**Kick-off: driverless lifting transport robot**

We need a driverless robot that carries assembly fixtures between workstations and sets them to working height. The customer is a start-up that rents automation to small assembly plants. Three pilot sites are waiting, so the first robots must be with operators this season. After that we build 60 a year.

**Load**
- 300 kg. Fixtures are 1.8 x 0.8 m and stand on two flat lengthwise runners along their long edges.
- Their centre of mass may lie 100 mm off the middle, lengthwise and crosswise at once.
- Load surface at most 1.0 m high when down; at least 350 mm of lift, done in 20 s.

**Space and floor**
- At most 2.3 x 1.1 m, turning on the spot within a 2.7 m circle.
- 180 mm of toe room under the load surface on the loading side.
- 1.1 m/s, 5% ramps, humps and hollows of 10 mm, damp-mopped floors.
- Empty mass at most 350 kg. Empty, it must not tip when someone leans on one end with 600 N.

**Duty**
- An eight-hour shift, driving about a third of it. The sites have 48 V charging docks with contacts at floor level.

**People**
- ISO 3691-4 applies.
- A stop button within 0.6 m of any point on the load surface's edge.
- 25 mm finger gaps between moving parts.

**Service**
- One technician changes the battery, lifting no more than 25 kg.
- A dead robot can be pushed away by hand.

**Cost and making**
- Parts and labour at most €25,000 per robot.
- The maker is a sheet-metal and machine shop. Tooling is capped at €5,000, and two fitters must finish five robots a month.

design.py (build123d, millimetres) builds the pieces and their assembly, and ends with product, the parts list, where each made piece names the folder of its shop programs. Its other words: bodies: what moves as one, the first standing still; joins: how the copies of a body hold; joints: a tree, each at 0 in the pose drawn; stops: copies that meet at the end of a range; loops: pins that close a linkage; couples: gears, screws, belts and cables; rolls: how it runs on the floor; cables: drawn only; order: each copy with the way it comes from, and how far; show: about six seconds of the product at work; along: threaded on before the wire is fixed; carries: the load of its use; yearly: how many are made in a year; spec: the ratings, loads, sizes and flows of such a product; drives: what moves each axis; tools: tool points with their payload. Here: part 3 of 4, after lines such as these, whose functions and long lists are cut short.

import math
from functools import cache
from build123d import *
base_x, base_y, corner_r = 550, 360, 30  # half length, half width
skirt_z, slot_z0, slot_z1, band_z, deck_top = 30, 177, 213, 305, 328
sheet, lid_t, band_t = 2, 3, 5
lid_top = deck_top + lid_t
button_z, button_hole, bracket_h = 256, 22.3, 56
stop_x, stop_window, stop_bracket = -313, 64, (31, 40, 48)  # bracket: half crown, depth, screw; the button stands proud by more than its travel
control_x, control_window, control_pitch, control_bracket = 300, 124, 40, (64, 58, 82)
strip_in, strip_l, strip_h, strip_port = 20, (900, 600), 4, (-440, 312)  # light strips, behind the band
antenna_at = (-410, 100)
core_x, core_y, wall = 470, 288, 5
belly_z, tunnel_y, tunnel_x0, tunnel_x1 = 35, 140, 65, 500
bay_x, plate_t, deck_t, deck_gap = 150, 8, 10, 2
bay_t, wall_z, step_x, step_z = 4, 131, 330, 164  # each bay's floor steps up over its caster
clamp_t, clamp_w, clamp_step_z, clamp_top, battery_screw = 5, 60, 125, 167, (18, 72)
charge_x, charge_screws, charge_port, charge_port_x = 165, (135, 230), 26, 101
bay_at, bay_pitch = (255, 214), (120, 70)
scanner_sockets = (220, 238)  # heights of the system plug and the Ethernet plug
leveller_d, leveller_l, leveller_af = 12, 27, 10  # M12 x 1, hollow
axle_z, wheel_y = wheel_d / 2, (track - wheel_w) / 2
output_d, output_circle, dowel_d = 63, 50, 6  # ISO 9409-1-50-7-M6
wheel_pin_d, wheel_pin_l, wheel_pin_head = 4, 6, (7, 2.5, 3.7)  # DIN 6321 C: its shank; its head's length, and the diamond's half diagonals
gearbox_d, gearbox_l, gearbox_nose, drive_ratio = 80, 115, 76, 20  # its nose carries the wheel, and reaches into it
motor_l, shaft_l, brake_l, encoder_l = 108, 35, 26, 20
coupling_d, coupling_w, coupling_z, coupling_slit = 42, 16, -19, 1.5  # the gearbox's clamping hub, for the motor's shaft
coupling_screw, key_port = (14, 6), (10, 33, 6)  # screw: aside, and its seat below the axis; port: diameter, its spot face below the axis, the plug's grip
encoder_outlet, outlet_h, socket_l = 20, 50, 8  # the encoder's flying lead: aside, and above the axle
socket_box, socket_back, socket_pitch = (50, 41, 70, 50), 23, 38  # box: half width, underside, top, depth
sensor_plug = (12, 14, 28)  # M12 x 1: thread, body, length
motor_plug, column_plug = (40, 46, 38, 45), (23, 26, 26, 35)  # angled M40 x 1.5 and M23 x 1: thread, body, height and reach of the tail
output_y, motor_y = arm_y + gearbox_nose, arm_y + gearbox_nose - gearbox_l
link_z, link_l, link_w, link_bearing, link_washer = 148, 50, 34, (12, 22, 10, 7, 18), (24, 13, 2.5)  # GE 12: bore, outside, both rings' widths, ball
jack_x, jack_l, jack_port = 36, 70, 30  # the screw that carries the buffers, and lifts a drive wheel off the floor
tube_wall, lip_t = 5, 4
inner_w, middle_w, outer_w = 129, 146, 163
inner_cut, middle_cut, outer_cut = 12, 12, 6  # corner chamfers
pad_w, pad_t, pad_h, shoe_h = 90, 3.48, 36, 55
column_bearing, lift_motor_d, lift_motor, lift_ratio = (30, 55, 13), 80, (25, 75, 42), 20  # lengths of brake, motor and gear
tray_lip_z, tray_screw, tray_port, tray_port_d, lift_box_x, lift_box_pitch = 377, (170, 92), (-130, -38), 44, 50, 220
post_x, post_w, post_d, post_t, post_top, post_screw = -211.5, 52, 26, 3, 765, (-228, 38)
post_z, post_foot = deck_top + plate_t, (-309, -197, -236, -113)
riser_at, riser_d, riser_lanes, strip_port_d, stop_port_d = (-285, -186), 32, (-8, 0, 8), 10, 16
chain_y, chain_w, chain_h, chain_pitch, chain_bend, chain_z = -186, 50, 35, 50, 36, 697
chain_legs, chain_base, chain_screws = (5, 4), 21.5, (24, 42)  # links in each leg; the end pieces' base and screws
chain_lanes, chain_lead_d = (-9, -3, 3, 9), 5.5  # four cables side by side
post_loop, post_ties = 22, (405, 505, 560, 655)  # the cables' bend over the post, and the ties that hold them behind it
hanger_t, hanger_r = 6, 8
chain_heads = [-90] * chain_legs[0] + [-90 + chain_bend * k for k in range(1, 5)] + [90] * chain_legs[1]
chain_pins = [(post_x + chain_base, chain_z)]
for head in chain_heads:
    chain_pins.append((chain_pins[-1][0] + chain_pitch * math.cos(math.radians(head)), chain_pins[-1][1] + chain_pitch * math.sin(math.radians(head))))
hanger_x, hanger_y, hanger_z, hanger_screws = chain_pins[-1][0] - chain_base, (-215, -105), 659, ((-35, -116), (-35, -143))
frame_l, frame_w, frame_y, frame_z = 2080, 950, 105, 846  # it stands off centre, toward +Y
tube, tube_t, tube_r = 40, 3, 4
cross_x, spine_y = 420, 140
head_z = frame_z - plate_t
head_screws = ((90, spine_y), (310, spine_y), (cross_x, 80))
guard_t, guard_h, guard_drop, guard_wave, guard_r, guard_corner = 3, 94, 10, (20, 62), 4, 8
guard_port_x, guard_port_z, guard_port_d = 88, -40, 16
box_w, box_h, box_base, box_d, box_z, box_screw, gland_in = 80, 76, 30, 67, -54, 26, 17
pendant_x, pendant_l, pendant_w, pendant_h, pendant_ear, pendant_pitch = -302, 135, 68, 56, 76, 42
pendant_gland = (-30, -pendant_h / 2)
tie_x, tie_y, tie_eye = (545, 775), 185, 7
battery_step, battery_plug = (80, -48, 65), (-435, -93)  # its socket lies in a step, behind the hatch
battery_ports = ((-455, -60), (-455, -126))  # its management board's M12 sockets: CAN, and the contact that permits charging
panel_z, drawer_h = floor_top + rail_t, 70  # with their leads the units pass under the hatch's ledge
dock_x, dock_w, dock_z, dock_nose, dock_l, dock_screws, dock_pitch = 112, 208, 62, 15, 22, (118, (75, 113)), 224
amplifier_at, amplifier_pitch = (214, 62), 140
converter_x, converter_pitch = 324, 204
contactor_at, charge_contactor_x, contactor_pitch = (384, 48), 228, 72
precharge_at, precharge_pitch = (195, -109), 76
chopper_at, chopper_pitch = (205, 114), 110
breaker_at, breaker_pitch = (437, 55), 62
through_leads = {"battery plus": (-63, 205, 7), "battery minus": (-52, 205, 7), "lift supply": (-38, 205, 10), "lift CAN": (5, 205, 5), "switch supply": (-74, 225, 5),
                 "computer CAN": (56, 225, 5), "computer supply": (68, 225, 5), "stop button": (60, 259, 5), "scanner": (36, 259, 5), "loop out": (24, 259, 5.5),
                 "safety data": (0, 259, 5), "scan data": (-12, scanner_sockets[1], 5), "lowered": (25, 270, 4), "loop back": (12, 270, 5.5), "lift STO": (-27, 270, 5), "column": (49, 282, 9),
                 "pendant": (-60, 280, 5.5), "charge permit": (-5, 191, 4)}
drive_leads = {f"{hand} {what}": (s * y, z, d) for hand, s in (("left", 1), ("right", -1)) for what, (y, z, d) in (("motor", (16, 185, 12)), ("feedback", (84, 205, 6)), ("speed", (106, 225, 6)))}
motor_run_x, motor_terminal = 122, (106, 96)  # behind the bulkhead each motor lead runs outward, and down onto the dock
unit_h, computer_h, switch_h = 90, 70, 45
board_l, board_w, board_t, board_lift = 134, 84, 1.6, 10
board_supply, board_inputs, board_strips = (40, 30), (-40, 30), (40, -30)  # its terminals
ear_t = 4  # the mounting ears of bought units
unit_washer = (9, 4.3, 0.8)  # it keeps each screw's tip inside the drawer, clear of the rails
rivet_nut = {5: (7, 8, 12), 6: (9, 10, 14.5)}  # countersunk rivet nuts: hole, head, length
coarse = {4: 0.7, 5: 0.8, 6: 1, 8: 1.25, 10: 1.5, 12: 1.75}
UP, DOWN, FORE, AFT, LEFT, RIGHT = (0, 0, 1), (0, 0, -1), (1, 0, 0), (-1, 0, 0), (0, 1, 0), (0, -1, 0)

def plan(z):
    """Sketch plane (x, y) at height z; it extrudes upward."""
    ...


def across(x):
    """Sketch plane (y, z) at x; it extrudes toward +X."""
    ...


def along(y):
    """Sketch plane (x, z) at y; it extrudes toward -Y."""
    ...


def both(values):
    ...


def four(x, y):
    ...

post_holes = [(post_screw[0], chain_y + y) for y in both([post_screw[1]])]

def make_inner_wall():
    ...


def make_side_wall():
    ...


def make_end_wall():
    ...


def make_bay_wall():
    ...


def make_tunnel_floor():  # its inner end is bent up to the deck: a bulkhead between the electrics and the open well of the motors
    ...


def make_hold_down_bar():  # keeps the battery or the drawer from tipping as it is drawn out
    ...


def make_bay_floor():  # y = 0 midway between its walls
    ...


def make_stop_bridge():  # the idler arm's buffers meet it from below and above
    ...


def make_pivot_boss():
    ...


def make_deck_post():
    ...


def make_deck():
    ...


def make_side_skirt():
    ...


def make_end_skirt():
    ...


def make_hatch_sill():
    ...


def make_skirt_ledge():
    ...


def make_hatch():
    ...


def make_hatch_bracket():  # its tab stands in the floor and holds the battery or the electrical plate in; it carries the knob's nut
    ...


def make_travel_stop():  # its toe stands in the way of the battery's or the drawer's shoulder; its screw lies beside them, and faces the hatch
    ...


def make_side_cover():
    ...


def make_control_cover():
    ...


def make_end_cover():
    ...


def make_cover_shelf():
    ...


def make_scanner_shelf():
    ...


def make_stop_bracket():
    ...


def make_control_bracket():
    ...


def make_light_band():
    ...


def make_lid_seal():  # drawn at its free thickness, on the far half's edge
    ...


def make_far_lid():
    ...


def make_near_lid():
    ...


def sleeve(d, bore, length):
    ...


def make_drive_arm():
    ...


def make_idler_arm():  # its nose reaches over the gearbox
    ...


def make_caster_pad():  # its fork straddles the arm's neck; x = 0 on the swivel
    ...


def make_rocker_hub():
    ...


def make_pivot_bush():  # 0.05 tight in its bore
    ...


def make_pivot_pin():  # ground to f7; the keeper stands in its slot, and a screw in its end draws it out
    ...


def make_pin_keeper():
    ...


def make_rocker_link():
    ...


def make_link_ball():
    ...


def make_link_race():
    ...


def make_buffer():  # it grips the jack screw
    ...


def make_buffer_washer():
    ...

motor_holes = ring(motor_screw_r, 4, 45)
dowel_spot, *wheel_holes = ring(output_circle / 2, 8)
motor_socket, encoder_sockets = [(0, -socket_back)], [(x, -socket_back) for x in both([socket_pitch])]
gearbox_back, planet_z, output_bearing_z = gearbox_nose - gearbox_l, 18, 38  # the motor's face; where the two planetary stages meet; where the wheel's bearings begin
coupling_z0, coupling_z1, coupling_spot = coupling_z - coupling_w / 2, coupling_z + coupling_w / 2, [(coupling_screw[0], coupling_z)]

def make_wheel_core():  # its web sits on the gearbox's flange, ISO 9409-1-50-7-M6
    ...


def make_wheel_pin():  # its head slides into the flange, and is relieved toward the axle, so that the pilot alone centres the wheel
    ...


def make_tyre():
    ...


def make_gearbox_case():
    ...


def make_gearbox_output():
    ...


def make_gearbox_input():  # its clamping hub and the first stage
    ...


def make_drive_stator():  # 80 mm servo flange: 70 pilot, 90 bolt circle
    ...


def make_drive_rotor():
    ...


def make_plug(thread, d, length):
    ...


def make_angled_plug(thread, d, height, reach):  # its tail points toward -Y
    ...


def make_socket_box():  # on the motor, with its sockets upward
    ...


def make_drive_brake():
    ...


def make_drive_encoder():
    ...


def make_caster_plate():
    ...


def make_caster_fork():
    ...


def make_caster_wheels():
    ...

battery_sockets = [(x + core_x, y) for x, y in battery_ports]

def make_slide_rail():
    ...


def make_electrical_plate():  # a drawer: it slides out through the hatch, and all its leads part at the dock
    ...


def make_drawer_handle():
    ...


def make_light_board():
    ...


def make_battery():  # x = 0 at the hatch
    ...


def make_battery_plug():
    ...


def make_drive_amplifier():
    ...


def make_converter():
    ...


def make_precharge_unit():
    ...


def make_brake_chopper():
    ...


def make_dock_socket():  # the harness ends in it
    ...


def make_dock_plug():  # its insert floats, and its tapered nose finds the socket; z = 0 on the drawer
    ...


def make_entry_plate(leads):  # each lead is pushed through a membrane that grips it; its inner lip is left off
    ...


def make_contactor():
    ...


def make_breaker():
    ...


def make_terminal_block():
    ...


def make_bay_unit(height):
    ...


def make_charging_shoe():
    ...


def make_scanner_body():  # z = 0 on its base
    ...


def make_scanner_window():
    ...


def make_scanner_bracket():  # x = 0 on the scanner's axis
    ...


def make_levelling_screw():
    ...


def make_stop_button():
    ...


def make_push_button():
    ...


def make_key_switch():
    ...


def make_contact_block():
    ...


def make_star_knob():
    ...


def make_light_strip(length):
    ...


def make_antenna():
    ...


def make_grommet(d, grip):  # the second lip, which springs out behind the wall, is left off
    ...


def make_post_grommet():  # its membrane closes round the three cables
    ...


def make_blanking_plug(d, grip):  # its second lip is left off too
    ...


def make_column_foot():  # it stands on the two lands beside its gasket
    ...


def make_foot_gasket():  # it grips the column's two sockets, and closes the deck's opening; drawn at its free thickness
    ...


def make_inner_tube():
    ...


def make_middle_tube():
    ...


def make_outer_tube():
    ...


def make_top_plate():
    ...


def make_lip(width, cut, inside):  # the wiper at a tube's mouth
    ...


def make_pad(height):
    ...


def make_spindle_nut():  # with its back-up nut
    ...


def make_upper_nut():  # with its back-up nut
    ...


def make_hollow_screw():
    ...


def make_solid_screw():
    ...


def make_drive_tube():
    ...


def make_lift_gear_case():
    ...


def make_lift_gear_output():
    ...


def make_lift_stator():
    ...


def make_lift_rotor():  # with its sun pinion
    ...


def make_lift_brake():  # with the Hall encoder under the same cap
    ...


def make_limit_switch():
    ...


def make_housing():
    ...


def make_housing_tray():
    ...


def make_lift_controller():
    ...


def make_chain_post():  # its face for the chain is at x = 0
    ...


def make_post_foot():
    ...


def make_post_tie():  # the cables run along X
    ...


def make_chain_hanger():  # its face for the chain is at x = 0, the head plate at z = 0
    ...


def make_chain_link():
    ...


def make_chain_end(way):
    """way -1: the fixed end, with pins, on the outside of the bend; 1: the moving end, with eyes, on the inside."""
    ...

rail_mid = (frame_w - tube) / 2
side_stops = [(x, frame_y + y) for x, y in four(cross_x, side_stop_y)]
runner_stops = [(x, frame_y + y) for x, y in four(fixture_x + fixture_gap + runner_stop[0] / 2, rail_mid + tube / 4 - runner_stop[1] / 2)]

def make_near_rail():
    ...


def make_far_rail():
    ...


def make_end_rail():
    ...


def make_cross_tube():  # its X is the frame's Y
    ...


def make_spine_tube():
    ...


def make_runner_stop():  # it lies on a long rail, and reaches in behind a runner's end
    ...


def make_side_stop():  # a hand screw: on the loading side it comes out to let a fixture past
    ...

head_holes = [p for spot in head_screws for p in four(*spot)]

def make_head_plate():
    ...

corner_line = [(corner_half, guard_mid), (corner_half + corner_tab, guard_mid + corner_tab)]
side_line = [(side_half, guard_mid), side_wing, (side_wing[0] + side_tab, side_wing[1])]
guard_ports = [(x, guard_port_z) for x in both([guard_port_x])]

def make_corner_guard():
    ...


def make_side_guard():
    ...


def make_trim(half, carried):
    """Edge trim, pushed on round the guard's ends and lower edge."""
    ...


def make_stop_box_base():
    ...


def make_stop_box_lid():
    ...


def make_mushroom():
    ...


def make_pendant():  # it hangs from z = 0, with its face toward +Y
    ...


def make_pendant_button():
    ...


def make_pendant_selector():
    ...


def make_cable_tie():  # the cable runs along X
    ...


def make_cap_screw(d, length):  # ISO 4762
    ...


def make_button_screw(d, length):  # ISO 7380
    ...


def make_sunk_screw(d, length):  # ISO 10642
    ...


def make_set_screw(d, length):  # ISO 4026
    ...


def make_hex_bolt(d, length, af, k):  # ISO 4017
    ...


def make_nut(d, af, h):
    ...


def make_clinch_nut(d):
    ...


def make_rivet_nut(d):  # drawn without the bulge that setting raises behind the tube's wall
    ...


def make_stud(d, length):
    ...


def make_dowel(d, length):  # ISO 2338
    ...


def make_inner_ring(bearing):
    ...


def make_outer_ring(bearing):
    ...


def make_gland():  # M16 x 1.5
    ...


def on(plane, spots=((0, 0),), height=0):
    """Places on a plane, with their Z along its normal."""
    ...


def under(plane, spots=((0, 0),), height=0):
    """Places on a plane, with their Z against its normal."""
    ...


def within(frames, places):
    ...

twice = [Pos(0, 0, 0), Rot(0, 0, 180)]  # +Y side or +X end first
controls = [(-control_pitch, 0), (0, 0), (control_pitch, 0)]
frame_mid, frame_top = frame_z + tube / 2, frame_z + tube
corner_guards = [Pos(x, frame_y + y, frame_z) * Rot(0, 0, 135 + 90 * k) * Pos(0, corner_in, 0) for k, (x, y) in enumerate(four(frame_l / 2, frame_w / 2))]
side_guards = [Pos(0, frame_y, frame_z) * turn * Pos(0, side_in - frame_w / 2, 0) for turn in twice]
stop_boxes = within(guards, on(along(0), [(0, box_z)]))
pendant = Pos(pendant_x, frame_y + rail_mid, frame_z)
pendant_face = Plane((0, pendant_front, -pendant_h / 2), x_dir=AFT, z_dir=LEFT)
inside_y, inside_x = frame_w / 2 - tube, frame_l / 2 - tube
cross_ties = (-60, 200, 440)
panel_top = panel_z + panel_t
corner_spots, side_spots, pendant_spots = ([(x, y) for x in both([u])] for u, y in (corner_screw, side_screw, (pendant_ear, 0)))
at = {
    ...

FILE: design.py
    "Chain fixed end": [Pos(chain_pins[0][0], chain_y, chain_z) * Rot(0, 90, 0)], "Chain moving end": [Pos(chain_pins[-1][0], chain_y, chain_pins[-1][1]) * Rot(0, -90, 0)],
    "Chain link": [Pos(x, chain_y, z) * Rot(0, -head, 0) for (x, z), head in zip(chain_pins, chain_heads)],
    "Chain screw": [p for x, pin in ((post_x - post_t, chain_pins[0]), (hanger_x - hanger_t, chain_pins[-1])) for p in under(across(x), [(chain_y, pin[1] + z) for z in chain_screws])],
    # load frame
    "Far rail": [Pos(0, frame_y + rail_mid, frame_mid)], "Near rail": [Pos(0, frame_y - rail_mid, frame_mid) * Rot(0, 0, 180)],
    "End rail": [Pos(s * (frame_l - tube) / 2, frame_y, frame_mid) * Rot(0, 0, -s * 90) for s in (1, -1)],

    "Cross tube": [Pos(s * cross_x, frame_y, frame_mid) * Rot(0, 0, 90) for s in (1, -1)], "Spine tube": [Pos(0, s * spine_y, frame_mid) for s in (1, -1)],
    "Head plate": on(plan(head_z)), "Head screw": under(plan(head_z), head_holes), "Head rivet nut": under(plan(frame_z), head_holes) + on(plan(frame_top), side_stops),
    "Runner stop": on(plan(frame_top), runner_stops), "Side stop": on(plan(frame_top), side_stops),
    "Corner guard": corner_guards, "Corner trim": corner_guards, "Side guard": side_guards, "Side trim": side_guards,
    "Guard screw": within(corner_guards, under(plan(-guard_t), corner_spots)) + within(side_guards, under(plan(-guard_t), side_spots)), "Guard grommet": within(corner_guards, on(along(0), guard_ports)),
    "Rail rivet nut": within(corner_guards, under(plan(0), corner_spots)) + within(side_guards, under(plan(0), side_spots)) + within([pendant], under(plan(0), pendant_spots)),
    "Stop box base": stop_boxes, "Stop box lid": stop_boxes, "Mushroom": within(stop_boxes, [Pos(0, 0, box_d)]),
    "Gland": within(stop_boxes, on(across(box_w / 2), [(0, gland_in)]) + under(across(-box_w / 2), [(0, gland_in)])),
    "Box screw": within(stop_boxes, under(plan(-guard_t), [(x, 0) for x in both([box_screw])])),
    "Pendant": [pendant], "Pendant screw": within([pendant], under(plan(-ear_t), pendant_spots)), "Pendant gland": within([pendant], under(across(-pendant_l / 2), [pendant_gland])),
    "Pendant button": within([pendant], on(pendant_face, [(u, 0) for u in both([pendant_pitch])])), "Pendant selector": within([pendant], on(pendant_face)),
    "Cable tie": within([Pos(0, frame_y, frame_mid) * turn for turn in twice], on(along(inside_y), [(x, 0) for x in both(tie_x)]) + under(across(inside_x), [(y, 0) for y in (-tie_y, 0, tie_y)]))
    + under(across(-cross_x - tube / 2), [(y, frame_mid - 8) for y in cross_ties]),
}


def placed(name, piece):
    return [place * piece for place in at[name]]


if __name__ == "__main__":
    corner_guard, side_guard = make_corner_guard(), make_side_guard()
    assembly = Compound(children=[
        *placed("Inner wall", make_inner_wall()),  # Inner wall
        *placed("Side wall", make_side_wall()),  # Side wall
        *placed("End wall", make_end_wall()),  # End wall
        *placed("Bay wall", make_bay_wall()),  # Bay wall
        *placed("Tunnel floor", make_tunnel_floor()),  # Tunnel floor
        *placed("Hold-down bar", make_hold_down_bar()),  # Hold-down bar
        *placed("Bay floor", make_bay_floor()),  # Bay floor
        *placed("Stop bridge", make_stop_bridge()),  # Stop bridge
        *placed("Pivot boss", make_pivot_boss()),  # Pivot boss
        *placed("Deck post", make_deck_post()),  # Deck post
        *placed("Deck", make_deck()),  # Deck
        *placed("Deck screw", make_sunk_screw(8, 20)),  # Deck screw
        *placed("Caster plate", make_caster_plate()),  # Caster plate
        *placed("Caster fork", make_caster_fork()),  # Caster fork
        *placed("Caster wheels", make_caster_wheels()),  # Caster wheels
        *placed("Caster screw", make_cap_screw(8, 14)),  # Caster screw
        *placed("Drive arm", make_drive_arm()),  # Drive arm
        *placed("Idler arm", make_idler_arm()),  # Idler arm
        *placed("Caster pad", make_caster_pad()),  # Caster pad
        *placed("Rocker hub", make_rocker_hub()),  # Rocker hub
        *placed("Pivot bush", make_pivot_bush()),  # Pivot bush
        *placed("Pivot pin", make_pivot_pin()),  # Pivot pin
        *placed("Pin keeper", make_pin_keeper()),  # Pin keeper
        *placed("Keeper screw", make_cap_screw(5, 10)),  # Keeper screw
        *placed("Rocker link", make_rocker_link()),  # Rocker link
        *placed("Link ball", make_link_ball()),  # Link ball
        *placed("Link race", make_link_race()),  # Link race
        *placed("Link washer", sleeve(*link_washer)),  # Link washer
        *placed("Link screw", make_cap_screw(12, 30)),  # Link screw
        *placed("Buffer", make_buffer()),  # Buffer
        *placed("Buffer washer", make_buffer_washer()),  # Buffer washer
        *placed("Jack screw", make_hex_bolt(10, jack_l, 16, 6.4)),  # Jack screw
        *placed("Wheel core", make_wheel_core()),  # Wheel core
        *placed("Tyre", make_tyre()),  # Tyre
        *placed("Wheel pin", make_wheel_pin()),  # Wheel pin
        *placed("Wheel screw", make_cap_screw(6, 20)),  # Wheel screw
        *placed("Gearbox case", make_gearbox_case()),  # Gearbox case
        *placed("Gearbox output", make_gearbox_output()),  # Gearbox output
        *placed("Gearbox input", make_gearbox_input()),  # Gearbox input
        *placed("Coupling screw", make_cap_screw(5, 16)),  # Coupling screw
        *placed("Gearbox plug", make_blanking_plug(key_port[0], key_port[2])),  # Gearbox plug
        *placed("Gearbox screw", make_cap_screw(8, 25)),  # Gearbox screw
        *placed("Drive stator", make_drive_stator()),  # Drive stator
        *placed("Drive rotor", make_drive_rotor()),  # Drive rotor
        *placed("Drive brake", make_drive_brake()),  # Drive brake
        *placed("Drive encoder", make_drive_encoder()),  # Drive encoder
        *placed("Motor screw", make_cap_screw(5, 20)),  # Motor screw
        *placed("Socket box", make_socket_box()),  # Socket box
        *placed("Motor plug", make_angled_plug(*motor_plug)),  # Motor plug
        *placed("Sensor plug", make_plug(*sensor_plug)),  # Sensor plug
        *placed("Slide rail", make_slide_rail()),  # Slide rail
        *placed("Rail screw", make_sunk_screw(5, 16)),  # Rail screw
        *placed("Travel stop", make_travel_stop()),  # Travel stop
        *placed("Stop pin", make_dowel(dowel_d, 12)),  # Stop pin
        *placed("Stop screw", make_cap_screw(6, 12)),  # Stop screw
        *placed("Dock socket", make_dock_socket()),  # Dock socket
        *placed("Dock screw", make_cap_screw(5, 10)),  # Dock screw
        *placed("Drawer entry plate", make_entry_plate([*through_leads.values(), *drive_leads.values()])),  # Drawer entry plate
        *placed("Battery entry plate", make_entry_plate([(-y, z, d) for y, z, d in through_leads.values()])),  # Battery entry plate
        *placed("Battery", make_battery()),  # Battery
        *placed("Battery plug", make_battery_plug()),  # Battery plug
        *placed("Battery data plug", make_plug(*sensor_plug)),  # Battery data plug
        *placed("Retaining screw", make_cap_screw(6, 16)),  # Retaining screw
        *placed("Hatch bracket", make_hatch_bracket()),  # Hatch bracket
        *placed("Knob nut", make_clinch_nut(6)),  # Knob nut
        *placed("Electrical plate", make_electrical_plate()),  # Electrical plate
        *placed("Plate nut", make_clinch_nut(6)),  # Plate nut
        *placed("Drawer handle", make_drawer_handle()),  # Drawer handle
        *placed("Handle screw", make_button_screw(5, 12)),  # Handle screw
        *placed("Dock plug", make_dock_plug()),  # Dock plug
        *placed("Precharge unit", make_precharge_unit()),  # Precharge unit
        *placed("Brake chopper", make_brake_chopper()),  # Brake chopper
        *placed("Drive amplifier", make_drive_amplifier()),  # Drive amplifier
        *placed("Converter", make_converter()),  # Converter
        *placed("Contactor", make_contactor()),  # Contactor
        *placed("Breaker", make_breaker()),  # Breaker
        *placed("Terminal block", make_terminal_block()),  # Terminal block
        *placed("Unit washer", sleeve(*unit_washer)),  # Unit washer
        *placed("Unit screw", make_cap_screw(4, 8)),  # Unit screw
        *placed("Safety controller", make_bay_unit(unit_h)),  # Safety controller
        *placed("Vehicle computer", make_bay_unit(computer_h)),  # Vehicle computer
        *placed("Network switch", make_bay_unit(switch_h)),  # Network switch
        *placed("Bay screw", make_cap_screw(4, 8)),  # Bay screw
        *placed("Light board", make_light_board()),  # Light board
        *placed("Board spacer", sleeve(8, 4.3, board_lift)),  # Board spacer
        *placed("Board screw", make_cap_screw(4, 16)),  # Board screw
        *placed("Charging shoe", make_charging_shoe()),  # Charging shoe
        *placed("Shoe screw", make_button_screw(5, 16)),  # Shoe screw
        *placed("Scanner body", make_scanner_body()),  # Scanner body
        *placed("Scanner window", make_scanner_window()),  # Scanner window
        *placed("Scanner bracket", make_scanner_bracket()),  # Scanner bracket
        *placed("Mount screw", make_cap_screw(6, 12)),  # Mount screw
        *placed("Levelling screw", make_levelling_screw()),  # Levelling screw
        *placed("Levelling nut", make_nut(leveller_d, 18, 6)),  # Levelling nut
        *placed("Scanner screw", make_cap_screw(5, 35)),  # Scanner screw
        *placed("Scanner plug", make_plug(*sensor_plug)),  # Scanner plug
        *placed("Stop bracket", make_stop_bracket()),  # Stop bracket
        *placed("Control bracket", make_control_bracket()),  # Control bracket
        *placed("Stop button", make_stop_button()),  # Stop button
        *placed("Reset button", make_push_button()),  # Reset button
        *placed("Start button", make_push_button()),  # Start button
        *placed("Key switch", make_key_switch()),  # Key switch
        *placed("Contact block", make_contact_block()),  # Contact block
        *placed("Bracket screw", make_button_screw(5, 8)),  # Bracket screw
        *placed("Side skirt", make_side_skirt()),  # Side skirt
        *placed("End skirt", make_end_skirt()),  # End skirt
        *placed("Skirt ledge", make_skirt_ledge()),  # Skirt ledge
        *placed("Hatch sill", make_hatch_sill()),  # Hatch sill
        *placed("Skirt screw", make_button_screw(5, 8)),  # Skirt screw
        *placed("Hatch", make_hatch()),  # Hatch
        *placed("Star knob", make_star_knob()),  # Star knob
        *placed("Side cover", make_side_cover()),  # Side cover
        *placed("Control cover", make_control_cover()),  # Control cover
        *placed("End cover", make_end_cover()),  # End cover
        *placed("Scanner shelf", make_scanner_shelf()),  # Scanner shelf
        *placed("Cover shelf", make_cover_shelf()),  # Cover shelf
        *placed("Cover screw", make_button_screw(5, 8)),  # Cover screw
        *placed("Light band", make_light_band()),  # Light band
        *placed("Side light strip", make_light_strip(strip_l[0])),  # Side light strip
        *placed("End light strip", make_light_strip(strip_l[1])),  # End light strip
        *placed("Far lid", make_far_lid()),  # Far lid
        *placed("Near lid", make_near_lid()),  # Near lid
        *placed("Lid seal", make_lid_seal()),  # Lid seal
        *placed("Lid screw", make_button_screw(5, 10)),  # Lid screw
        *placed("Lid plug", make_blanking_plug(jack_port, lid_t)),  # Lid plug
        *placed("Antenna", make_antenna()),  # Antenna
        *placed("Antenna nut", make_nut(12, 18, 6)),  # Antenna nut
        *placed("Post grommet", make_post_grommet()),  # Post grommet
        *placed("Floor grommet", make_grommet(charge_port, wall)),  # Floor grommet
        *placed("Tray grommet", make_grommet(tray_port_d, sheet + deck_t)),  # Tray grommet
        *placed("Floor plug", make_blanking_plug(charge_port, wall)),  # Floor plug
        *placed("Stop grommet", make_grommet(stop_port_d, wall)),  # Stop grommet
        *placed("Strip grommet", make_grommet(strip_port_d, wall)),  # Strip grommet
        *placed("Column foot", make_column_foot()),  # Column foot
        *placed("Foot gasket", make_foot_gasket()),  # Foot gasket
        *placed("Foot bolt", make_cap_screw(10, 25)),  # Foot bolt
        *placed("Foot screw", make_sunk_screw(10, 30)),  # Foot screw
        *placed("Inner tube", make_inner_tube()),  # Inner tube
        *placed("Middle tube", make_middle_tube()),  # Middle tube
        *placed("Outer tube", make_outer_tube()),  # Outer tube
        *placed("Top plate", make_top_plate()),  # Top plate
        *placed("Middle lip", make_lip(middle_w, middle_cut, inner_w)),  # Middle lip
        *placed("Outer lip", make_lip(outer_w, outer_cut, middle_w)),  # Outer lip
        *placed("Upper pad", make_pad(pad_h)),  # Upper pad
        *placed("Lower pad", make_pad(shoe_h)),  # Lower pad
        *placed("Pad screw", make_set_screw(10, tube_wall)),  # Pad screw
        *placed("Lift brake", make_lift_brake()),  # Lift brake
        *placed("Lift stator", make_lift_stator()),  # Lift stator
        *placed("Lift rotor", make_lift_rotor()),  # Lift rotor
        *placed("Lift gear case", make_lift_gear_case()),  # Lift gear case
        *placed("Lift gear output", make_lift_gear_output()),  # Lift gear output
        *placed("Drive tube", make_drive_tube()),  # Drive tube
        *placed("Spindle nut", make_spindle_nut()),  # Spindle nut
        *placed("Hollow screw", make_hollow_screw()),  # Hollow screw
        *placed("Upper nut", make_upper_nut()),  # Upper nut
        *placed("Solid screw", make_solid_screw()),  # Solid screw
        *placed("Cap bearing inner", make_inner_ring(column_bearing)),  # Cap bearing inner
        *placed("Cap bearing outer", make_outer_ring(column_bearing)),  # Cap bearing outer
        *placed("Limit switch", make_limit_switch()),  # Limit switch
        *placed("Column plug", make_angled_plug(*column_plug)),  # Column plug
        *placed("Limit plug", make_plug(*sensor_plug)),  # Limit plug
        *placed("Housing tray", make_housing_tray()),  # Housing tray
        *placed("Tray screw", make_button_screw(5, 10)),  # Tray screw
        *placed("Lift controller", make_lift_controller()),  # Lift controller
        *placed("Controller stud", make_stud(4, 12)),  # Controller stud
        *placed("Controller nut", make_nut(4, 7, 3.2)),  # Controller nut
        *placed("Tray nut", make_clinch_nut(4)),  # Tray nut
        *placed("Housing", make_housing()),  # Housing
        *placed("Housing screw", make_button_screw(4, 8)),  # Housing screw
        *placed("Post foot", make_post_foot()),  # Post foot
        *placed("Chain post", make_chain_post()),  # Chain post
        *placed("Post screw", make_cap_screw(6, 16)),  # Post screw
        *placed("Post tie", make_post_tie()),  # Post tie
        *placed("Chain hanger", make_chain_hanger()),  # Chain hanger
        *placed("Hanger screw", make_cap_screw(6, 12)),  # Hanger screw
        *placed("Chain fixed end", make_chain_end(-1)),  # Chain fixed end
        *placed("Chain link", make_chain_link()),  # Chain link
        *placed("Chain moving end", make_chain_end(1)),  # Chain moving end
        *placed("Chain screw", make_button_screw(5, 12)),  # Chain screw
        *placed("Near rail", make_near_rail()),  # Near rail
        *placed("Far rail", make_far_rail()),  # Far rail
        *placed("End rail", make_end_rail()),  # End rail
        *placed("Cross tube", make_cross_tube()),  # Cross tube
        *placed("Spine tube", make_spine_tube()),  # Spine tube
        *placed("Runner stop", make_runner_stop()),  # Runner stop
        *placed("Side stop", make_side_stop()),  # Side stop
        *placed("Head rivet nut", make_rivet_nut(6)),  # Head rivet nut
        *placed("Rail rivet nut", make_rivet_nut(5)),  # Rail rivet nut
        *placed("Head plate", make_head_plate()),  # Head plate
        *placed("Head screw", make_button_screw(6, 25)),  # Head screw
        *placed("Head washer", sleeve(20, 10.5, 2)),  # Head washer
        *placed("Head bolt", make_cap_screw(10, 25)),  # Head bolt
        *placed("Corner guard", corner_guard),  # Corner guard
        *placed("Side guard", side_guard),  # Side guard
        *placed("Corner trim", make_trim(corner_line, corner_guard)),  # Corner trim
        *placed("Side trim", make_trim(side_line, side_guard)),  # Side trim
        *placed("Guard screw", make_button_screw(5, 16)),  # Guard screw
        *placed("Guard grommet", make_grommet(guard_port_d, guard_t)),  # Guard grommet
        *placed("Stop box base", make_stop_box_base()),  # Stop box base
        *placed("Stop box lid", make_stop_box_lid()),  # Stop box lid
        *placed("Mushroom", make_mushroom()),  # Mushroom
        *placed("Gland", make_gland()),  # Gland
        *placed("Box screw", make_button_screw(4, 12)),  # Box screw
        *placed("Pendant", make_pendant()),  # Pendant
        *placed("Pendant button", make_pendant_button()),  # Pendant button
        *placed("Pendant selector", make_pendant_selector()),  # Pendant selector
        *placed("Pendant screw", make_button_screw(5, 16)),  # Pendant screw
        *placed("Pendant gland", make_gland()),  # Pendant gland
        *placed("Cable tie", make_cable_tie()),  # Cable tie
    ])

# ---------------------------------------------------------------- cables
RED, DARK, GREY, ORANGE, EARTH = "#b3231d rubber", "black rubber", "#7c8189 rubber", "#e07818 rubber", "#9bb52a rubber"
CAN, ETHERNET = "#6b3fa0 rubber", "#2f8f4e rubber"


def run(d, corners, body="base"):
    """Points and directions along straight runs, with a bend of three diameters and a little more at each corner."""
    points = [Vector(*c) for k, c in enumerate(corners) if k == 0 or tuple(c) != tuple(corners[k - 1])]
    ways = [(b - a).normalized() for a, b in zip(points, points[1:])]
    out = [(points[0], ways[0])]
    for p, a, b in zip(points[1:], ways, ways[1:]):
        reach = (3 * d + 0.5) * math.tan(math.radians(a.get_angle(b)) / 2)
        out += [(p - a * reach, a), (p + b * reach, b)]
    out.append((points[-1], ways[-1]))
    return [(body, p, way) for k, (p, way) in enumerate(out) if k == 0 or (p - out[k - 1][0]).length > 0.5]


def cable(d, finish, points):
    return {"d": d, "finish": finish, "through": [[body, [round(v, 2) for v in Vector(p)], [round(v, 3) for v in Vector(way).normalized()]] for body, p, way in points]}


def lay(d, finish, *corners):
    return cable(d, finish, run(d, corners))


def arch(start, end, z, *via):
    """Up from one terminal, across at height z, and down onto another."""
    return [start, (*start[:2], z), *[(*p, z) for p in via], (*end[:2], z), end]


def back(points):
    return [(body, p, -Vector(way)) for body, p, way in points[::-1]]


def carried_by(place, points):
    return [("lift", (place * Pos(*p)).position, (place * Pos(*way)).position - place.position) for p, way in points]


def terminals(x, y, z):
    return lambda u=0, v=0: (x + u, y + v, z)


def across_base(name, start, end):
    """Up from a terminal at the -X end, across to the lead's lane, through both bulkheads and down onto a terminal at the +X end."""
    y, z, _ = through_leads[name]
    return [start, (*start[:2], z), (start[0], y, z), (end[0], y, z), *([(*end[:2], z)] if end[1] != y else []), end]


def docked(name, x=100):
    """A lead's terminal on top of the dock's socket."""
    return x, (through_leads | drive_leads)[name][0], drawer_top


def drive_lead(name, finish, start, *end):
    """From a plug on the drive unit, inward to its lane and through the bulkhead. It starts on the rocker, and its free bend gives with the travel."""
    y, z, d = drive_leads[name]
    points = run(d, [start, (*start[:2], z), (start[0], y, z), (end[0][0], y, z), *end])
    return cable(d, finish, [(name.split()[0] + " rocker", *points[0][1:])] + points[1:])


def motor_lead(hand, k):
    """From the plug on the rocker in one free bow across the well, which gives with the travel. The entry plate grips its other end."""
    y, z, d = drive_leads[f"{hand} motor"]
    way, end_y = Vector(motor_tails[k]) - at["Motor plug"][k].position, math.copysign(motor_terminal[1], y)
    fixed = run(d, [(tunnel_x0, y, z), (motor_run_x, y, z), (motor_run_x, end_y, z), (motor_terminal[0], end_y, drawer_top)])
    return cable(d, ORANGE, [(f"{hand} rocker", motor_tails[k], (way.X, way.Y, 0))] + fixed)


def tails(name, point):
    return [tuple(round(v, 3) for v in (place * Pos(*point)).position) for place in at[name]]


(bay_u, bay_v), drawer_top = bay_at, panel_top + drawer_h
plug, shoe, dock, drawer = terminals(*battery_plug, panel_z + battery_step[2] + 26), terminals(charge_port_x, 0, belly_z), terminals(104, 0, drawer_top), terminals(dock_x + dock_l / 2, 0, drawer_top)
breaker, minus = terminals(breaker_at[0], -breaker_at[1], drawer_top), terminals(*breaker_at, panel_top + 40)
first_contactor, second_contactor = (terminals(contactor_at[0], y, drawer_top) for y in both([contactor_at[1]]))
charge_contactor, precharge, chopper = terminals(charge_contactor_x, 0, drawer_top), terminals(*precharge_at, drawer_top - 10), terminals(*chopper_at, drawer_top - 10)
first_coil, second_coil, charge_coil, charge_permit = ((x, y, drawer_top - 10) for x, y in (
    (contactor_at[0] - 20, -contactor_at[1]), (contactor_at[0] - 20, contactor_at[1] - 6), (charge_contactor_x, 20), (charge_contactor_x, -20)))
right_amplifier, left_amplifier = (terminals(amplifier_at[0], y, drawer_top) for y in both([amplifier_at[1]]))
converter, safety, computer = terminals(converter_x, 0, drawer_top), terminals(bay_u, bay_v, wall_z + unit_h), terminals(-bay_u, bay_v, wall_z + computer_h)
network, board = terminals(-bay_u, -bay_v, wall_z + switch_h), terminals(bay_u, -bay_v, wall_z + board_lift + board_t + 8)
motor_tails, column_tails = (tails(name, (0, -sizes[3], sizes[2])) for name, sizes in (("Motor plug", motor_plug), ("Column plug", column_plug)))
sensor_tails, scanner_tails, limit_tails, battery_tails = (tails(name, (0, 0, sensor_plug[2])) for name in ("Sensor plug", "Scanner plug", "Limit plug", "Battery data plug"))
stop_back, control_back = core_y + stop_bracket[1] - sheet - 30, core_y + control_bracket[1] - sheet - 30
strip_x, strip_y, strip_z, (strip_end_x, strip_end_y) = base_x - strip_in, base_y - strip_in, band_z + strip_h / 2, (length / 2 for length in strip_l)
thin, lanes, safety_z, drawer_layers = chain_lead_d, chain_lanes, 248, (143, 150, 159, 168)


def from_scanner(k, out):
    """Straight back from a scanner's plug, to where its lead turns."""
    x, y, z = scanner_tails[k]
    return [(x, y, z), (x - math.copysign(out, x), y - math.copysign(out, y), z)]


def to_safety(start, u):
    """At one height along the tunnel, then through the wall's window and down onto the safety controller."""
    return [(*start[:2], safety_z), (bay_u + u, start[1], safety_z), (bay_u + u, bay_v - 28, safety_z), safety(u, -28)]


def from_lift_controller(name, u, v):
    """Down through the tray's port to the lead's lane."""
    return [*to_lift_controller(u, v)[::-1], (tray_port[0] + u, tray_port[1] + v, through_leads[name][1])]


def to_lift_controller(u, v):
    x, y, z = tray_port[0] + u, tray_port[1] + v, deck_top + 55 - 1.5 * u
    return [(x, y, z), (lift_box_x - 110, y, z)]


def through_chain(lane):
    """Up inside the post, over its top and through every link."""
    y, x, loop = chain_y + lane, chain_pins[0][0], post_loop
    points = [("base", (x - 2 * loop, y, post_ties[0] - 3), UP), ("base", (x - 2 * loop, y, post_top + 3), UP), ("base", (x - loop, y, post_top + 3 + loop), FORE),
              ("base", (x, y, post_top + 3), DOWN), ("base", (x, y, chain_z + chain_pitch / 2), DOWN)]
    for k, ((x0, z0), (x1, z1)) in enumerate(zip(chain_pins, chain_pins[1:])):
        points.append((f"chain {k + 1}", ((x0 + x1) / 2, y, (z0 + z1) / 2), (x1 - x0, 0, z1 - z0)))
    return points


def riser(k):
    return riser_at[0], riser_at[1] + riser_lanes[k], post_z + 3


def chain_exit(lane, z, *corners):
    x, y = chain_pins[-1][0], chain_y + lane
    return [(x, y, chain_pins[-1][1] + chain_pitch / 2), (x, y, z), *corners]


# The stop loop runs anticlockwise round the frame: into each box at its -X gland, out at its +X gland.
gland_x, rail_run_y, rail_run_x, frame_centre = box_w / 2 + 25, tie_eye - inside_y, inside_x - tie_eye, Pos(0, frame_y, frame_mid)
corner_out = [((gland_x, -gland_in, box_z), FORE), ((guard_port_x, 1, guard_port_z), (0, 1, 0.3)), ((guard_port_x + 24, 52, -8), (1, 1, 0.7))]
side_out = [((gland_x, -gland_in, box_z), FORE), ((gland_x + 25, -34, box_z + 25), (0.2, -0.5, 1)), ((gland_x + 75, -72, tube / 2), (1, -0.4, 0))]
long_out = [((250, rail_run_y, 0), FORE), ((cross_x - 62, rail_run_y + 2, -10), (1, 0, -0.35)), ((cross_x, rail_run_y + 2, -28), FORE), ((cross_x + 55, rail_run_y + 2, -17), (1, 0, 0.3)),
            *[((x, rail_run_y, 0), FORE) for x in tie_x]]
end_run = [((rail_run_x, y, 0), LEFT) for y in (-tie_y, 0, tie_y)]
corner_in_run, side_in_run, long_in = ([((-x, y, z), (a, -b, -c)) for (x, y, z), (a, b, c) in points[::-1]] for points in (corner_out, side_out, long_out))
near, far = (frame_centre * turn for turn in twice)
stop_loop = [carried_by(side_guards[0], side_out) + carried_by(near, long_out) + carried_by(corner_guards[3], corner_in_run),
             carried_by(corner_guards[3], corner_out) + carried_by(near, end_run) + carried_by(corner_guards[0], corner_in_run),
             carried_by(corner_guards[0], corner_out) + carried_by(far, long_in) + carried_by(side_guards[1], side_in_run),
             carried_by(side_guards[1], side_out) + carried_by(far, long_out) + carried_by(corner_guards[1], corner_in_run),
             carried_by(corner_guards[1], corner_out) + carried_by(far, end_run) + carried_by(corner_guards[2], corner_in_run)]
first_box, over = (side_guards[0] * Pos(-gland_x, -gland_in, box_z)).position, frame_z + 6
cross_run_x, cross_run_z, pendant_tail = -cross_x - tube / 2 - tie_eye, frame_mid - 8, (at["Pendant gland"][0] * Pos(0, 0, 25)).position

# Supply rails
#   48 V, 63 A: battery (40 Ah, with its own 80 A fuse), plug, dock and the breaker's first pole. 10 mm2 single cores.
#   48 V charging, 40 A: shoe, dock, third contactor and the breaker's second pole, whose link bar leads to the battery side of the first. The open breaker parts the bus from battery and charger alike.
#     The shoe is dead until the robot has docked. The battery's permit contact lies in series with that contactor's coil, so that its management board ends the charge.
#     A flat battery is woken and charged at its own socket behind the hatch.
#   48 V drives, 36 A, 90 A for seconds: from the breaker through two contactors in series to the two amplifiers. The first closes without current,
#     the precharge unit then fills the DC links through 22 ohm, and the second closes at 90% of the voltage.
#     When a full or cold battery takes no charge, the chopper on the DC links burns what braking gives back: 1.4 kW at 56 V, against 0.47 kW and 490 J of a laden stop.
#   24 V, 40 A: converter, ahead of the contactors, with a fused output each for the lift controller (34 A at peak, 2 x 6 mm2), both amplifiers' logic, encoders and brakes (0.8 A each),
#     safety controller with scanners and coils, computer, switch and light board (3.5 A together): 39 A at peak. The amplifiers keep their position through a stop.
# Drivers and inputs
#   Drive motors (18 A, 45 A peak; 70 A plug and dock contacts) and 24 V brakes: own amplifier, orange lead. Each encoder has two outputs: one to its amplifier, a safe one to the safety controller.
#   Lift motors (13 A, 17 A peak; 28 A plug), brakes, Hall encoders and end switches: lift controller, one orange lead each. Each column's two-channel "lowered" switch: safety controller.
#   Commands and odometry: CAN (violet) from the computer through the left and the right amplifier to the lift controller.
#   State of charge from the battery's own shunt, its cells' voltages and temperatures, and its warnings: CAN, to the computer's second port.
#   Scan data and the safety controller's state: Ethernet (green) from both scanners and the safety controller through the switch to the computer.
#   Scanners' safe outputs and field inputs, two base stops, six frame stops (two channels, in series, through the chain), reset, start and key: safety controller.
#     It picks the scanners' fields by speed and direction, trips on overspeed, and allows 0.3 m/s unless both columns are lowered.
#   A stop is category 1 (SS1): the amplifiers brake on a watched ramp of 0.6 m/s2; then STO falls, both contactors open and the brakes close. The lift stops at once.
#     Each contactor has its own coil output and mirror contact. The key's third position opens the brakes, with STO held, for pushing; without any power the jack screws lift the drive wheels.
#   Pendant (hold to run): two channels from each button and from the selector, through the chain, to the safety controller, which passes the commands on to the computer.
#     Only while a button is held does it mute the fields and allow 0.3 m/s or the lift; letting go is a stop. Otherwise the lift moves only with both scanners' fields clear.
#   Antenna: vehicle computer. Light strips (32 W): light board. The frame is bonded to the deck through the chain.
# Every lead between the drawer and the chassis parts at the dock. In the base the leads are tied to the walls; the ties are left off
cables = [
    # on the drawer, in four layers that pass under the hatch's ledge
    *[lay(d, finish, *arch(start, end, drawer_layers[layer])) for d, finish, start, end, layer in (
        # 48 V: battery, breaker, both contactors, both amplifiers and back; the converter
        (7, RED, drawer(0, -63), breaker(-14, -18), 3), (7, RED, breaker(-2, -4), first_contactor(0, -14), 3), (7, RED, first_contactor(4, 14), second_contactor(0, -14), 1),
        (7, RED, second_contactor(0, 14), left_amplifier(44, -8), 1), (7, RED, left_amplifier(-16, -8), right_amplifier(-40, 0), 3),
        (7, DARK, right_amplifier(-48, 8), left_amplifier(-36, -8), 3), (7, DARK, left_amplifier(52, 8), minus(-12, 16), 3), (7, DARK, minus(-12, -4), drawer(0, -52), 2),
        (5, RED, breaker(-14, -4), converter(0, -28), 1), (5, DARK, converter(8, 44), minus(-12, 8), 1),
        # the brake chopper, on the amplifiers' side of the contactors
        (4, RED, left_amplifier(28, 0), chopper(37, -8), 0), (4, DARK, left_amplifier(16, 0), chopper(25, -8), 0),
        # precharge, past the second contactor; charging
        (4, RED, first_contactor(-4, 14), precharge(8, -8), 0), (4, RED, precharge(-20, 8), right_amplifier(-44, -8), 0),
        (7, RED, drawer(0, -5), charge_contactor(-14, 0), 2), (7, RED, charge_contactor(14, 0), breaker(-14, 14), 1), (7, DARK, minus(12, 12), drawer(5, 5), 2),
        # 24 V: the lift, four fused pairs for the controls, and each amplifier's logic and brake
        (10, DARK, converter(0, 28), drawer(-5, -38), 2), (7, DARK, converter(0, -80), drawer(5, -20), 1),
        (5, DARK, converter(0, 60), left_amplifier(52, 0), 0), (5, DARK, converter(-8, -56), right_amplifier(52, 8), 0),
        # motors with their brakes, and encoders
        (9, ORANGE, left_amplifier(-28, 8), drawer(0, 98), 2), (9, ORANGE, right_amplifier(-32, -8), drawer(5, -98), 2),
        (5, GREY, left_amplifier(-52, -8), drawer(0, 84), 2), (5, GREY, right_amplifier(-52, -8), drawer(0, -84), 2),
        # CAN; SS1 and STO
        (5, CAN, drawer(5, 56), left_amplifier(-44, 8), 1), (5, CAN, left_amplifier(-8, -8), right_amplifier(-20, 0), 3), (5, CAN, right_amplifier(-52, 0), drawer(5, -28), 0),
        (5, GREY, drawer(0, 42), left_amplifier(-52, 0), 1), (5, GREY, left_amplifier(-4, 8), right_amplifier(0, 8), 3),
        # coils and mirror contacts
        (4, GREY, drawer(5, 14), first_coil, 1), (4, GREY, drawer(-5, 29), second_coil, 1), (4, GREY, drawer(0, 25), charge_coil, 1), (4, GREY, drawer(5, -69), precharge(-12, -8), 0),
        (4, GREY, drawer(-5, -12), charge_permit, 0),
    )],
    # battery and charging shoe to the dock
    *[lay(7, finish, plug(0, v), (*plug(0, v)[:2], z), (-300, y, z), (docked(name)[0], y, z), docked(name))
      for name, finish, v in (("battery plus", RED, -10), ("battery minus", DARK, 10)) for y, z, _ in [through_leads[name]]],
    *[lay(7, finish, shoe(0, v), (*shoe(0, v)[:2], dock_z)) for finish, v in ((RED, -5), (DARK, 5))],
    # the battery's management board: CAN to the computer, and its charge permit to the dock
    lay(5, CAN, *arch(battery_tails[0], computer(-45, -20), 240, (-bay_u - 45, battery_ports[0][1]))),
    lay(4, GREY, *arch(battery_tails[1], docked("charge permit", 88), through_leads["charge permit"][1], (-380, battery_ports[1][1]), (-380, through_leads["charge permit"][0]))),
    # drive units: the encoder's flying lead to the socket box; from its plugs to the dock and the safety controller
    *[cable(8, GREY, run(8, [(s * encoder_outlet, s * y, axle_z + outlet_h) for y in (motor_y - motor_l - brake_l, motor_y - socket_box[3])], f"{hand} rocker")) for hand, s in (("left", 1), ("right", -1))],
    *[lead for k, (hand, u) in enumerate((("left", -38), ("right", 2))) for y, z, _ in [drive_leads[f"{hand} speed"]] for lead in (
        motor_lead(hand, k), drive_lead(f"{hand} feedback", GREY, sensor_tails[2 * k + 1], docked(f"{hand} feedback")),
        drive_lead(f"{hand} speed", GREY, sensor_tails[2 * k], (120, y, z), *to_safety((160, y), u)))],
    # 24 V from the dock
    lay(5, DARK, dock(0, 8), *to_safety(dock(0, 8), -8)), lay(5, DARK, *across_base("computer supply", computer(33, -28), docked("computer supply"))),
    lay(5, DARK, *across_base("switch supply", network(35, 28), docked("switch supply"))), lay(5, DARK, *arch(dock(0, -8), board(*board_supply), 194, (bay_u + board_supply[0], -8))),
    lay(10, DARK, *from_lift_controller("lift supply", 7, 0), (dock()[0], *through_leads["lift supply"][:2]), docked("lift supply", dock()[0])),
    # CAN: computer to the drawer, and on from it to the lift controller
    lay(5, CAN, *across_base("computer CAN", computer(20, -28), docked("computer CAN"))),
    lay(5, CAN, *from_lift_controller("lift CAN", -7, 0), *[(x, *through_leads["lift CAN"][:2]) for x in (tray_port[0] - 7, 88)], docked("lift CAN", 88)),
    # Ethernet: both scanners, the safety controller and the computer to the switch
    lay(5, ETHERNET, *across_base("scan data", network(23, 28), from_scanner(1, 28)[1]), scanner_tails[1]),
    lay(5, ETHERNET, *from_scanner(3, 20), network(-40, 15)[:2] + scanner_sockets[1:], network(-40, 15)),
    lay(5, ETHERNET, *across_base("safety data", network(10, 28), safety(-8, -14))), lay(5, ETHERNET, *arch(network(-5, 28), computer(-5, -28), 221)),
    lay(4, DARK, (*antenna_at, lid_top - 12), (*antenna_at, 230), (-bay_u - 40, bay_v + 20, 230), computer(-40, 20)),
    # safety controller's outputs: contactors and precharge, the amplifiers' SS1 and STO, the lift's STO
    lay(7, GREY, dock(0, 36), *to_safety(dock(0, 36), -18)), lay(5, GREY, dock(0, 46), *to_safety(dock(0, 46), -28)),
    lay(5, GREY, *from_lift_controller("lift STO", -7, 11), *across_base("lift STO", tray_port, safety(-14, 0))[3:]),
    # its inputs: scanners, base stops, controls and both columns' "lowered" switches
    lay(5, GREY, scanner_tails[0], *arch(from_scanner(0, 50)[1], safety(42, 16), 252)),
    lay(5, GREY, scanner_tails[2], *across_base("scanner", from_scanner(2, 50)[1], safety(-28, -14))),
    lay(5, GREY, (stop_x, stop_back, button_z), (stop_x, 255, button_z), *across_base("stop button", (stop_x, 200), safety(-38, -14))[1:]),
    lay(5, GREY, (-stop_x, -stop_back, button_z), (-stop_x, -240, button_z), (365, -170, 272), (365, bay_v - 12, 272), (bay_u + 42, bay_v - 12, 272), safety(42, -12)),
    *[lay(4, GREY, (control_x + u, control_back, button_z), (control_x + u, core_y - 15, button_z), (bay_u + 24 + u / 2, bay_v + 30, button_z), safety(24 + u / 2, 30)) for u, _ in controls],
    lay(4, GREY, limit_tails[0], *across_base("lowered", limit_tails[0], safety(-38, 0))[2:]), lay(4, GREY, *arch(limit_tails[1], safety(15, -28), 276)),
    # columns to the lift controller
    lay(9, ORANGE, column_tails[0], (tray_port[0] + 7, *column_tails[0][1:]), *to_lift_controller(7, -11)),
    lay(9, ORANGE, *from_lift_controller("column", 7, 11), *[(x, *through_leads["column"][:2]) for x in (tray_port[0] + 7, 120)], (190, *column_tails[1][1:]), column_tails[1]),
    # light band
    lay(4, GREY, *arch(safety(42, 2), board(*board_inputs), 272, (385, bay_v + 2), (385, -bay_v))),
    lay(3.5, DARK, *arch(board(*board_strips), (-strip_port[0], board_strips[1] - bay_v, 0), strip_port[1])[:3], (-strip_port[0], -310, strip_port[1]), (strip_x, -310, strip_z + 1), (strip_x, -strip_y, strip_z), (strip_end_x, -strip_y, strip_z)),
    *[lay(3.5, DARK, (a * strip_end_x, b * strip_y, strip_z), (a * strip_x, b * strip_y, strip_z), (a * strip_x, b * strip_end_y, strip_z)) for a, b in four(1, 1)[:3]],
    # through the chain to the frame
    cable(thin, GREY, back(run(thin, across_base("loop out", riser(0), safety(-18, -14)))) + through_chain(lanes[0])
          + run(thin, chain_exit(lanes[0], over + 12, (first_box.X - 26, first_box.Y - 14, over + 12), first_box + Vector(-26, -6, 0), first_box), "lift")),
    *[cable(thin, GREY, points) for points in stop_loop],
    cable(thin, GREY, back(run(thin, across_base("loop back", riser(1), safety(-26, 0)))) + through_chain(lanes[1])
          + run(thin, chain_exit(lanes[1], over, (-170, chain_y + lanes[1], over), (-230, -220, over)), "lift") + back(carried_by(corner_guards[2], corner_out) + carried_by(near, long_in[:-2]))),
    cable(thin, DARK, back(run(thin, across_base("pendant", riser(2), safety(28, -14)))) + through_chain(lanes[2])
          + run(thin, chain_exit(lanes[2], over, (-300, chain_y + lanes[2], over), (-370, chain_y + lanes[2], head_z - 4), (cross_run_x - 14, chain_y + lanes[2], head_z - 4), (cross_run_x, cross_ties[0] - 30, cross_run_z),
                                 (cross_run_x, cross_ties[-1] + 25, cross_run_z), (cross_run_x - 8, pendant_tail.Y, pendant_tail.Z), pendant_tail), "lift")),
    cable(4, EARTH, [("base", (*post_holes[1], post_z + 6), (-0.7, 0, 1)), ("base", (post_x - post_d - 11, chain_y + 25, lid_top + 38), (0.1, -0.6, 1))] + through_chain(lanes[3])
          + run(4, chain_exit(lanes[3], over, (-140, chain_y + lanes[3], over), (-140, chain_y + lanes[3], 795), (-head_screws[0][0], -spine_y, 795), (-head_screws[0][0], -spine_y, head_z - 3.3)), "lift")),
]


# ---------------------------------------------------------------- product
def every(*names):
    return [f"{name}-{k + 1}" for name in names for k in range(len(at[name]))]


def share(k, *names, of=2):
    """The copies that belong to the k-th of so many like units."""
    return [copy for name in names for n in [len(at[name]) // of] for copy in every(name)[k * n:k * n + n]]


def made(material, finish, *names):
    return {name: {"folder": name.lower().replace(" ", "_").replace("-", "_"), "material": material, "finish": finish} for name in names}


def bought(what, material, finish, grams, *threads):
    return {"bought": what, "material": material, "finish": finish, "grams": grams, **({"threads": [t for some in threads for t in some]} if threads else {})}


def thread(d, spots, plane, depth, male=False, pitch=None):
    return [{"male": male, "d": d, "pitch": pitch or coarse[d], "from": list(plane.from_local_coords((u, v, 0))), "to": list(plane.from_local_coords((u, v, depth)))} for u, v in spots]


def put(copies, way=None, distance=60):
    copies = [copies] if isinstance(copies, str) else list(copies)
    return {"put": copies, **({"from": list(way), "travel": distance} if way else {})}


def steer(copies, *moves):
    """A step of several straight moves, from the copies' place outward."""
    return put(copies) | {"path": [list(move) for move in moves]}


def axial(copies, distance=40, sign=1):
    """Steps that put each copy in along its own Z; those that come the same way share a step."""
    ways = {}
    for copy in copies:
        name, k = copy.rsplit("-", 1)
        ways.setdefault(tuple(round(sign * v, 4) + 0 for v in Plane(at[name][int(k) - 1]).z_dir), []).append(copy)
    return [put(some, way, distance) for way, some in ways.items()]


def group(name, steps, way, distance):
    return [{"group": name, "steps": steps}, put("@" + name, way, distance)]


ANTHRACITE, BLACK, STEEL, ALU, STAINLESS = "#313b43 paint", "#17181a paint", "mild steel S235", "aluminium 6061-T6", "stainless steel 304"
CASTER = "twin-wheel swivel castor 100 mm, 400 kg"
GEARBOX = "two-stage planetary wheel gearbox 20:1, size 80, 115 long, IP65, with wheel bearings for 5 kN and output flange ISO 9409-1-50-7-M6"
BALL_JOINT = "spherical plain bearing GE 12, PTFE lined"
SERVO = "brushless servo motor 48 V 750 W 3000 rpm, IP65, with 24 V 1.6 Nm spring brake, safety encoder with two outputs, and socket box"
COLUMN = ("three-stage lifting column 163 mm with motor 24 V 250 W, 400 mm stroke, 3 kN with 500 Nm of offset moment: preloaded glides, planetary gearbox, "
          "lead screws in bronze nuts with back-up nuts, brake, Hall encoder and inductive limit sensors, greased for life")
DOCK = "modular docking connector, floating, with guide pins: 16 contacts of 70 A, 10 of 16 A and 72 for signals"
SCANNER = "safety laser scanner 275 degrees, 24 V 4 W, with switched fields and Ethernet data output"
STOP_BOX = "emergency stop switch in enclosure, 2 NC, 24 V"
PENDANT = "control station with two hold-to-run push buttons and selector switch, each with two channels, 24 V"
CHAIN = "cable chain 35 x 50, pitch 50, R80, end pieces with comb and brass inserts"
centre = [(0, 0)]
barrel = thread(22, centre, plan(0), -14, True, 1.5)

standard = {
    "Deck screw": "ISO10642 M8x20", "Caster screw": "ISO4762 M8x14", "Keeper screw": "ISO4762 M5x10", "Link washer": "ISO7089 M12", "Link screw": "ISO4762 M12x30",
    "Wheel screw": "ISO4762 M6x20", "Gearbox screw": "ISO4762 M8x25", "Motor screw": "ISO4762 M5x20", "Coupling screw": "ISO4762 M5x16",
    "Rail screw": "ISO10642 M5x16", "Retaining screw": "ISO4762 M6x16", "Mount screw": "ISO4762 M6x12", "Levelling nut": "ISO4035 M12x1",
    "Knob nut": "CLINCH M6", "Plate nut": "CLINCH M6", "Unit washer": "ISO7089 M4", "Unit screw": "ISO4762 M4x8", "Bay screw": "ISO4762 M4x8", "Board screw": "ISO4762 M4x16",
    "Shoe screw": "ISO7380 M5x16", "Scanner screw": "ISO4762 M5x35", "Bracket screw": "ISO7380 M5x8", "Skirt screw": "ISO7380 M5x8", "Cover screw": "ISO7380 M5x8",
    "Lid screw": "ISO7380 M5x10", "Antenna nut": "ISO4035 M12", "Foot bolt": "ISO4762 M10x25", "Foot screw": "ISO10642 M10x30",
    "Jack screw": f"ISO4017 M10x{jack_l}", "Stop pin": "ISO2338 6x12", "Stop screw": "ISO4762 M6x12", "Dock screw": "ISO4762 M5x10",
    "Handle screw": "ISO7380 M5x12", "Tray screw": "ISO7380 M5x10", "Controller stud": "STUD M4x12", "Controller nut": "ISO4032 M4",
    "Tray nut": "CLINCH M4", "Housing screw": "ISO7380 M4x8", "Post screw": "ISO4762 M6x16", "Hanger screw": "ISO4762 M6x12", "Chain screw": "ISO7380 M5x12",
    "Head screw": "ISO7380 M6x25", "Head washer": "ISO7089 M10", "Head bolt": "ISO4762 M10x25", "Guard screw": "ISO7380 M5x16", "Gland": "GLAND M16",
    "Box screw": "ISO7380 M4x12", "Pendant screw": "ISO7380 M5x16", "Pendant gland": "GLAND M16"
}

pieces = {
    **made(STEEL, BLACK, "Inner wall", "Side wall", "End wall", "Bay wall", "Tunnel floor", "Bay floor", "Stop bridge", "Pivot boss", "Hold-down bar", "Deck post", "Deck", "Post foot", "Chain post", "Chain hanger", "Hatch bracket",
           "Caster pad", "Rocker hub", "Rocker link", "Scanner bracket"),
    **made("structural steel S355", BLACK, "Drive arm", "Idler arm"),
    **made("steel DC01", ANTHRACITE, "Side skirt", "End skirt", "Skirt ledge", "Hatch sill", "Hatch", "Side cover", "Control cover", "End cover", "Scanner shelf", "Cover shelf"),
    **made("steel DC01", BLACK, "Stop bracket", "Control bracket", "Housing", "Housing tray"),
    **made("aluminium 5052-H32", ANTHRACITE, "Far lid", "Near lid"),
    **made("acrylic", "#4df2ea plastic", "Light band"),
    **made(ALU, "aluminium", "Column foot", "Head plate"),
    **made(STAINLESS, "stainless steel", "Runner stop", "Near rail", "Far rail", "End rail", "Cross tube", "Spine tube", "Corner guard", "Side guard", "Pin keeper", "Buffer washer", "Travel stop"),
    **made("stainless steel 420", "stainless steel", "Pivot pin"),
    **made("cast iron", "blackened steel", "Wheel core"),
    **made("rubber NBR", "black rubber", "Buffer"),
    **made("foam", "black rubber", "Foot gasket"),  # closed-cell
    **made("acetal (POM)", "white plastic", "Slide rail"),
    **made("galvanised steel DX51D", "zinc steel", "Electrical plate"),
    **made("FR4", "green plastic", "Light board"),
    **{name: {"bought": what} for name, what in standard.items()},
    **{name: {"bought": standard[name], "finish": "#7d8792 plastic"} for name in ("Gland", "Pendant gland")},
    **{name: bought(f"countersunk rivet nut M{d}", "stainless steel", "stainless steel", grams, thread(d, centre, plan(-rivet_nut[d][2]), d + 0.5)) for name, d, grams in (("Rail rivet nut", 5, 1.5), ("Head rivet nut", 6, 3.5))},
    "Caster plate": bought(CASTER, "steel", "zinc steel", 1000),
    "Caster fork": bought(CASTER, "steel", "zinc steel", 1000),
    "Caster wheels": bought(CASTER, "polyurethane", "#3a342e plastic", 1000),
    "Tyre": bought("polyurethane tread 160 x 50, 93 Shore A", "polyurethane", "#9a5a2a plastic", 600),
    "Wheel pin": bought(f"diamond locating pin DIN 6321 C {dowel_d} x {wheel_pin_head[0]}, hardened and ground", "steel", "steel", 1.6),
    "Pivot bush": bought("wrapped flanged plain bush ISO 3547 20 x 23 x 21.5, PTFE lined", "steel", "zinc steel", 20),
    "Link ball": bought(BALL_JOINT, "steel", "chrome", 9),
    "Link race": bought(BALL_JOINT, "steel", "steel", 8),
    "Gearbox case": bought(GEARBOX, "steel", "#26282b paint", 2400, thread(5, motor_holes, plan(gearbox_back), 12)),
    "Gearbox output": bought(GEARBOX, "steel", "steel", 1250, thread(6, wheel_holes, plan(gearbox_nose), -14)),
    "Gearbox input": bought(GEARBOX, "steel", "steel", 350, thread(5, coupling_spot, along(coupling_slit / 2), -12)),
    "Gearbox plug": bought(f"rubber sealing plug {key_port[0]} mm", "rubber", "black rubber", 0.6),
    "Drive stator": bought(SERVO, "aluminium", "#26282b paint", 2000),
    "Drive rotor": bought(SERVO, "steel", "steel", 900),
    "Drive brake": bought(SERVO, "steel", "zinc steel", 750),
    "Drive encoder": bought(SERVO, "aluminium", "black plastic", 120),
    "Socket box": bought(SERVO, "aluminium", "#26282b paint", 300, thread(motor_plug[0], motor_socket, along(socket_box[2]), socket_l + 1, False, 1.5),
                         thread(sensor_plug[0], encoder_sockets, along(socket_box[2]), socket_l + 1, False, 1)),
    "Battery": bought("LiFePO4 battery 48 V 40 Ah with BMS (shunt, CAN, charge permit contact), protection, thermistor, 80 A fuse, handles and charging socket", "steel", "#2c4a78 paint", 22000,
                      thread(6, [(y, battery_screw[1] - panel_z) for y in both([battery_screw[0]])], across(0), 12), thread(sensor_plug[0], battery_sockets, plan(battery_step[2]), -socket_l - 1, False, 1)),
    "Battery plug": bought("keyed latching two-pole battery plug 120 A", "PC", "#2f5fc4 plastic", 90),
    "Lid seal": bought("self-adhesive closed-cell sponge strip 3 x 3, 173 long", "foam", "black rubber", 0.3),
    "Board spacer": bought("spacer sleeve 8 x 4.3 x 10", "PA6", "white plastic", 0.4),
    "Drive amplifier": bought("servo drive amplifier 48 V 20 A, 50 A peak, with CANopen, 24 V logic supply, SS1, STO and brake output", "aluminium", "aluminium", 800),
    "Converter": bought("DC/DC converter 48 V to 24 V 960 W with fused outputs", "aluminium", "aluminium", 1600),
    "Contactor": bought("DC contactor 48 V 100 A with mirror contact, coil 24 V", "PA6", "black plastic", 400),
    "Precharge unit": bought("precharge relay with 22 ohm 50 W resistor and voltage monitor, 48 V, coil 24 V", "PA6", "grey plastic", 150),
    "Brake chopper": bought("brake chopper 48 V, switching at 56 V, with 2.2 ohm resistor, 1.4 kW for 2 s", "aluminium", "aluminium", 350),
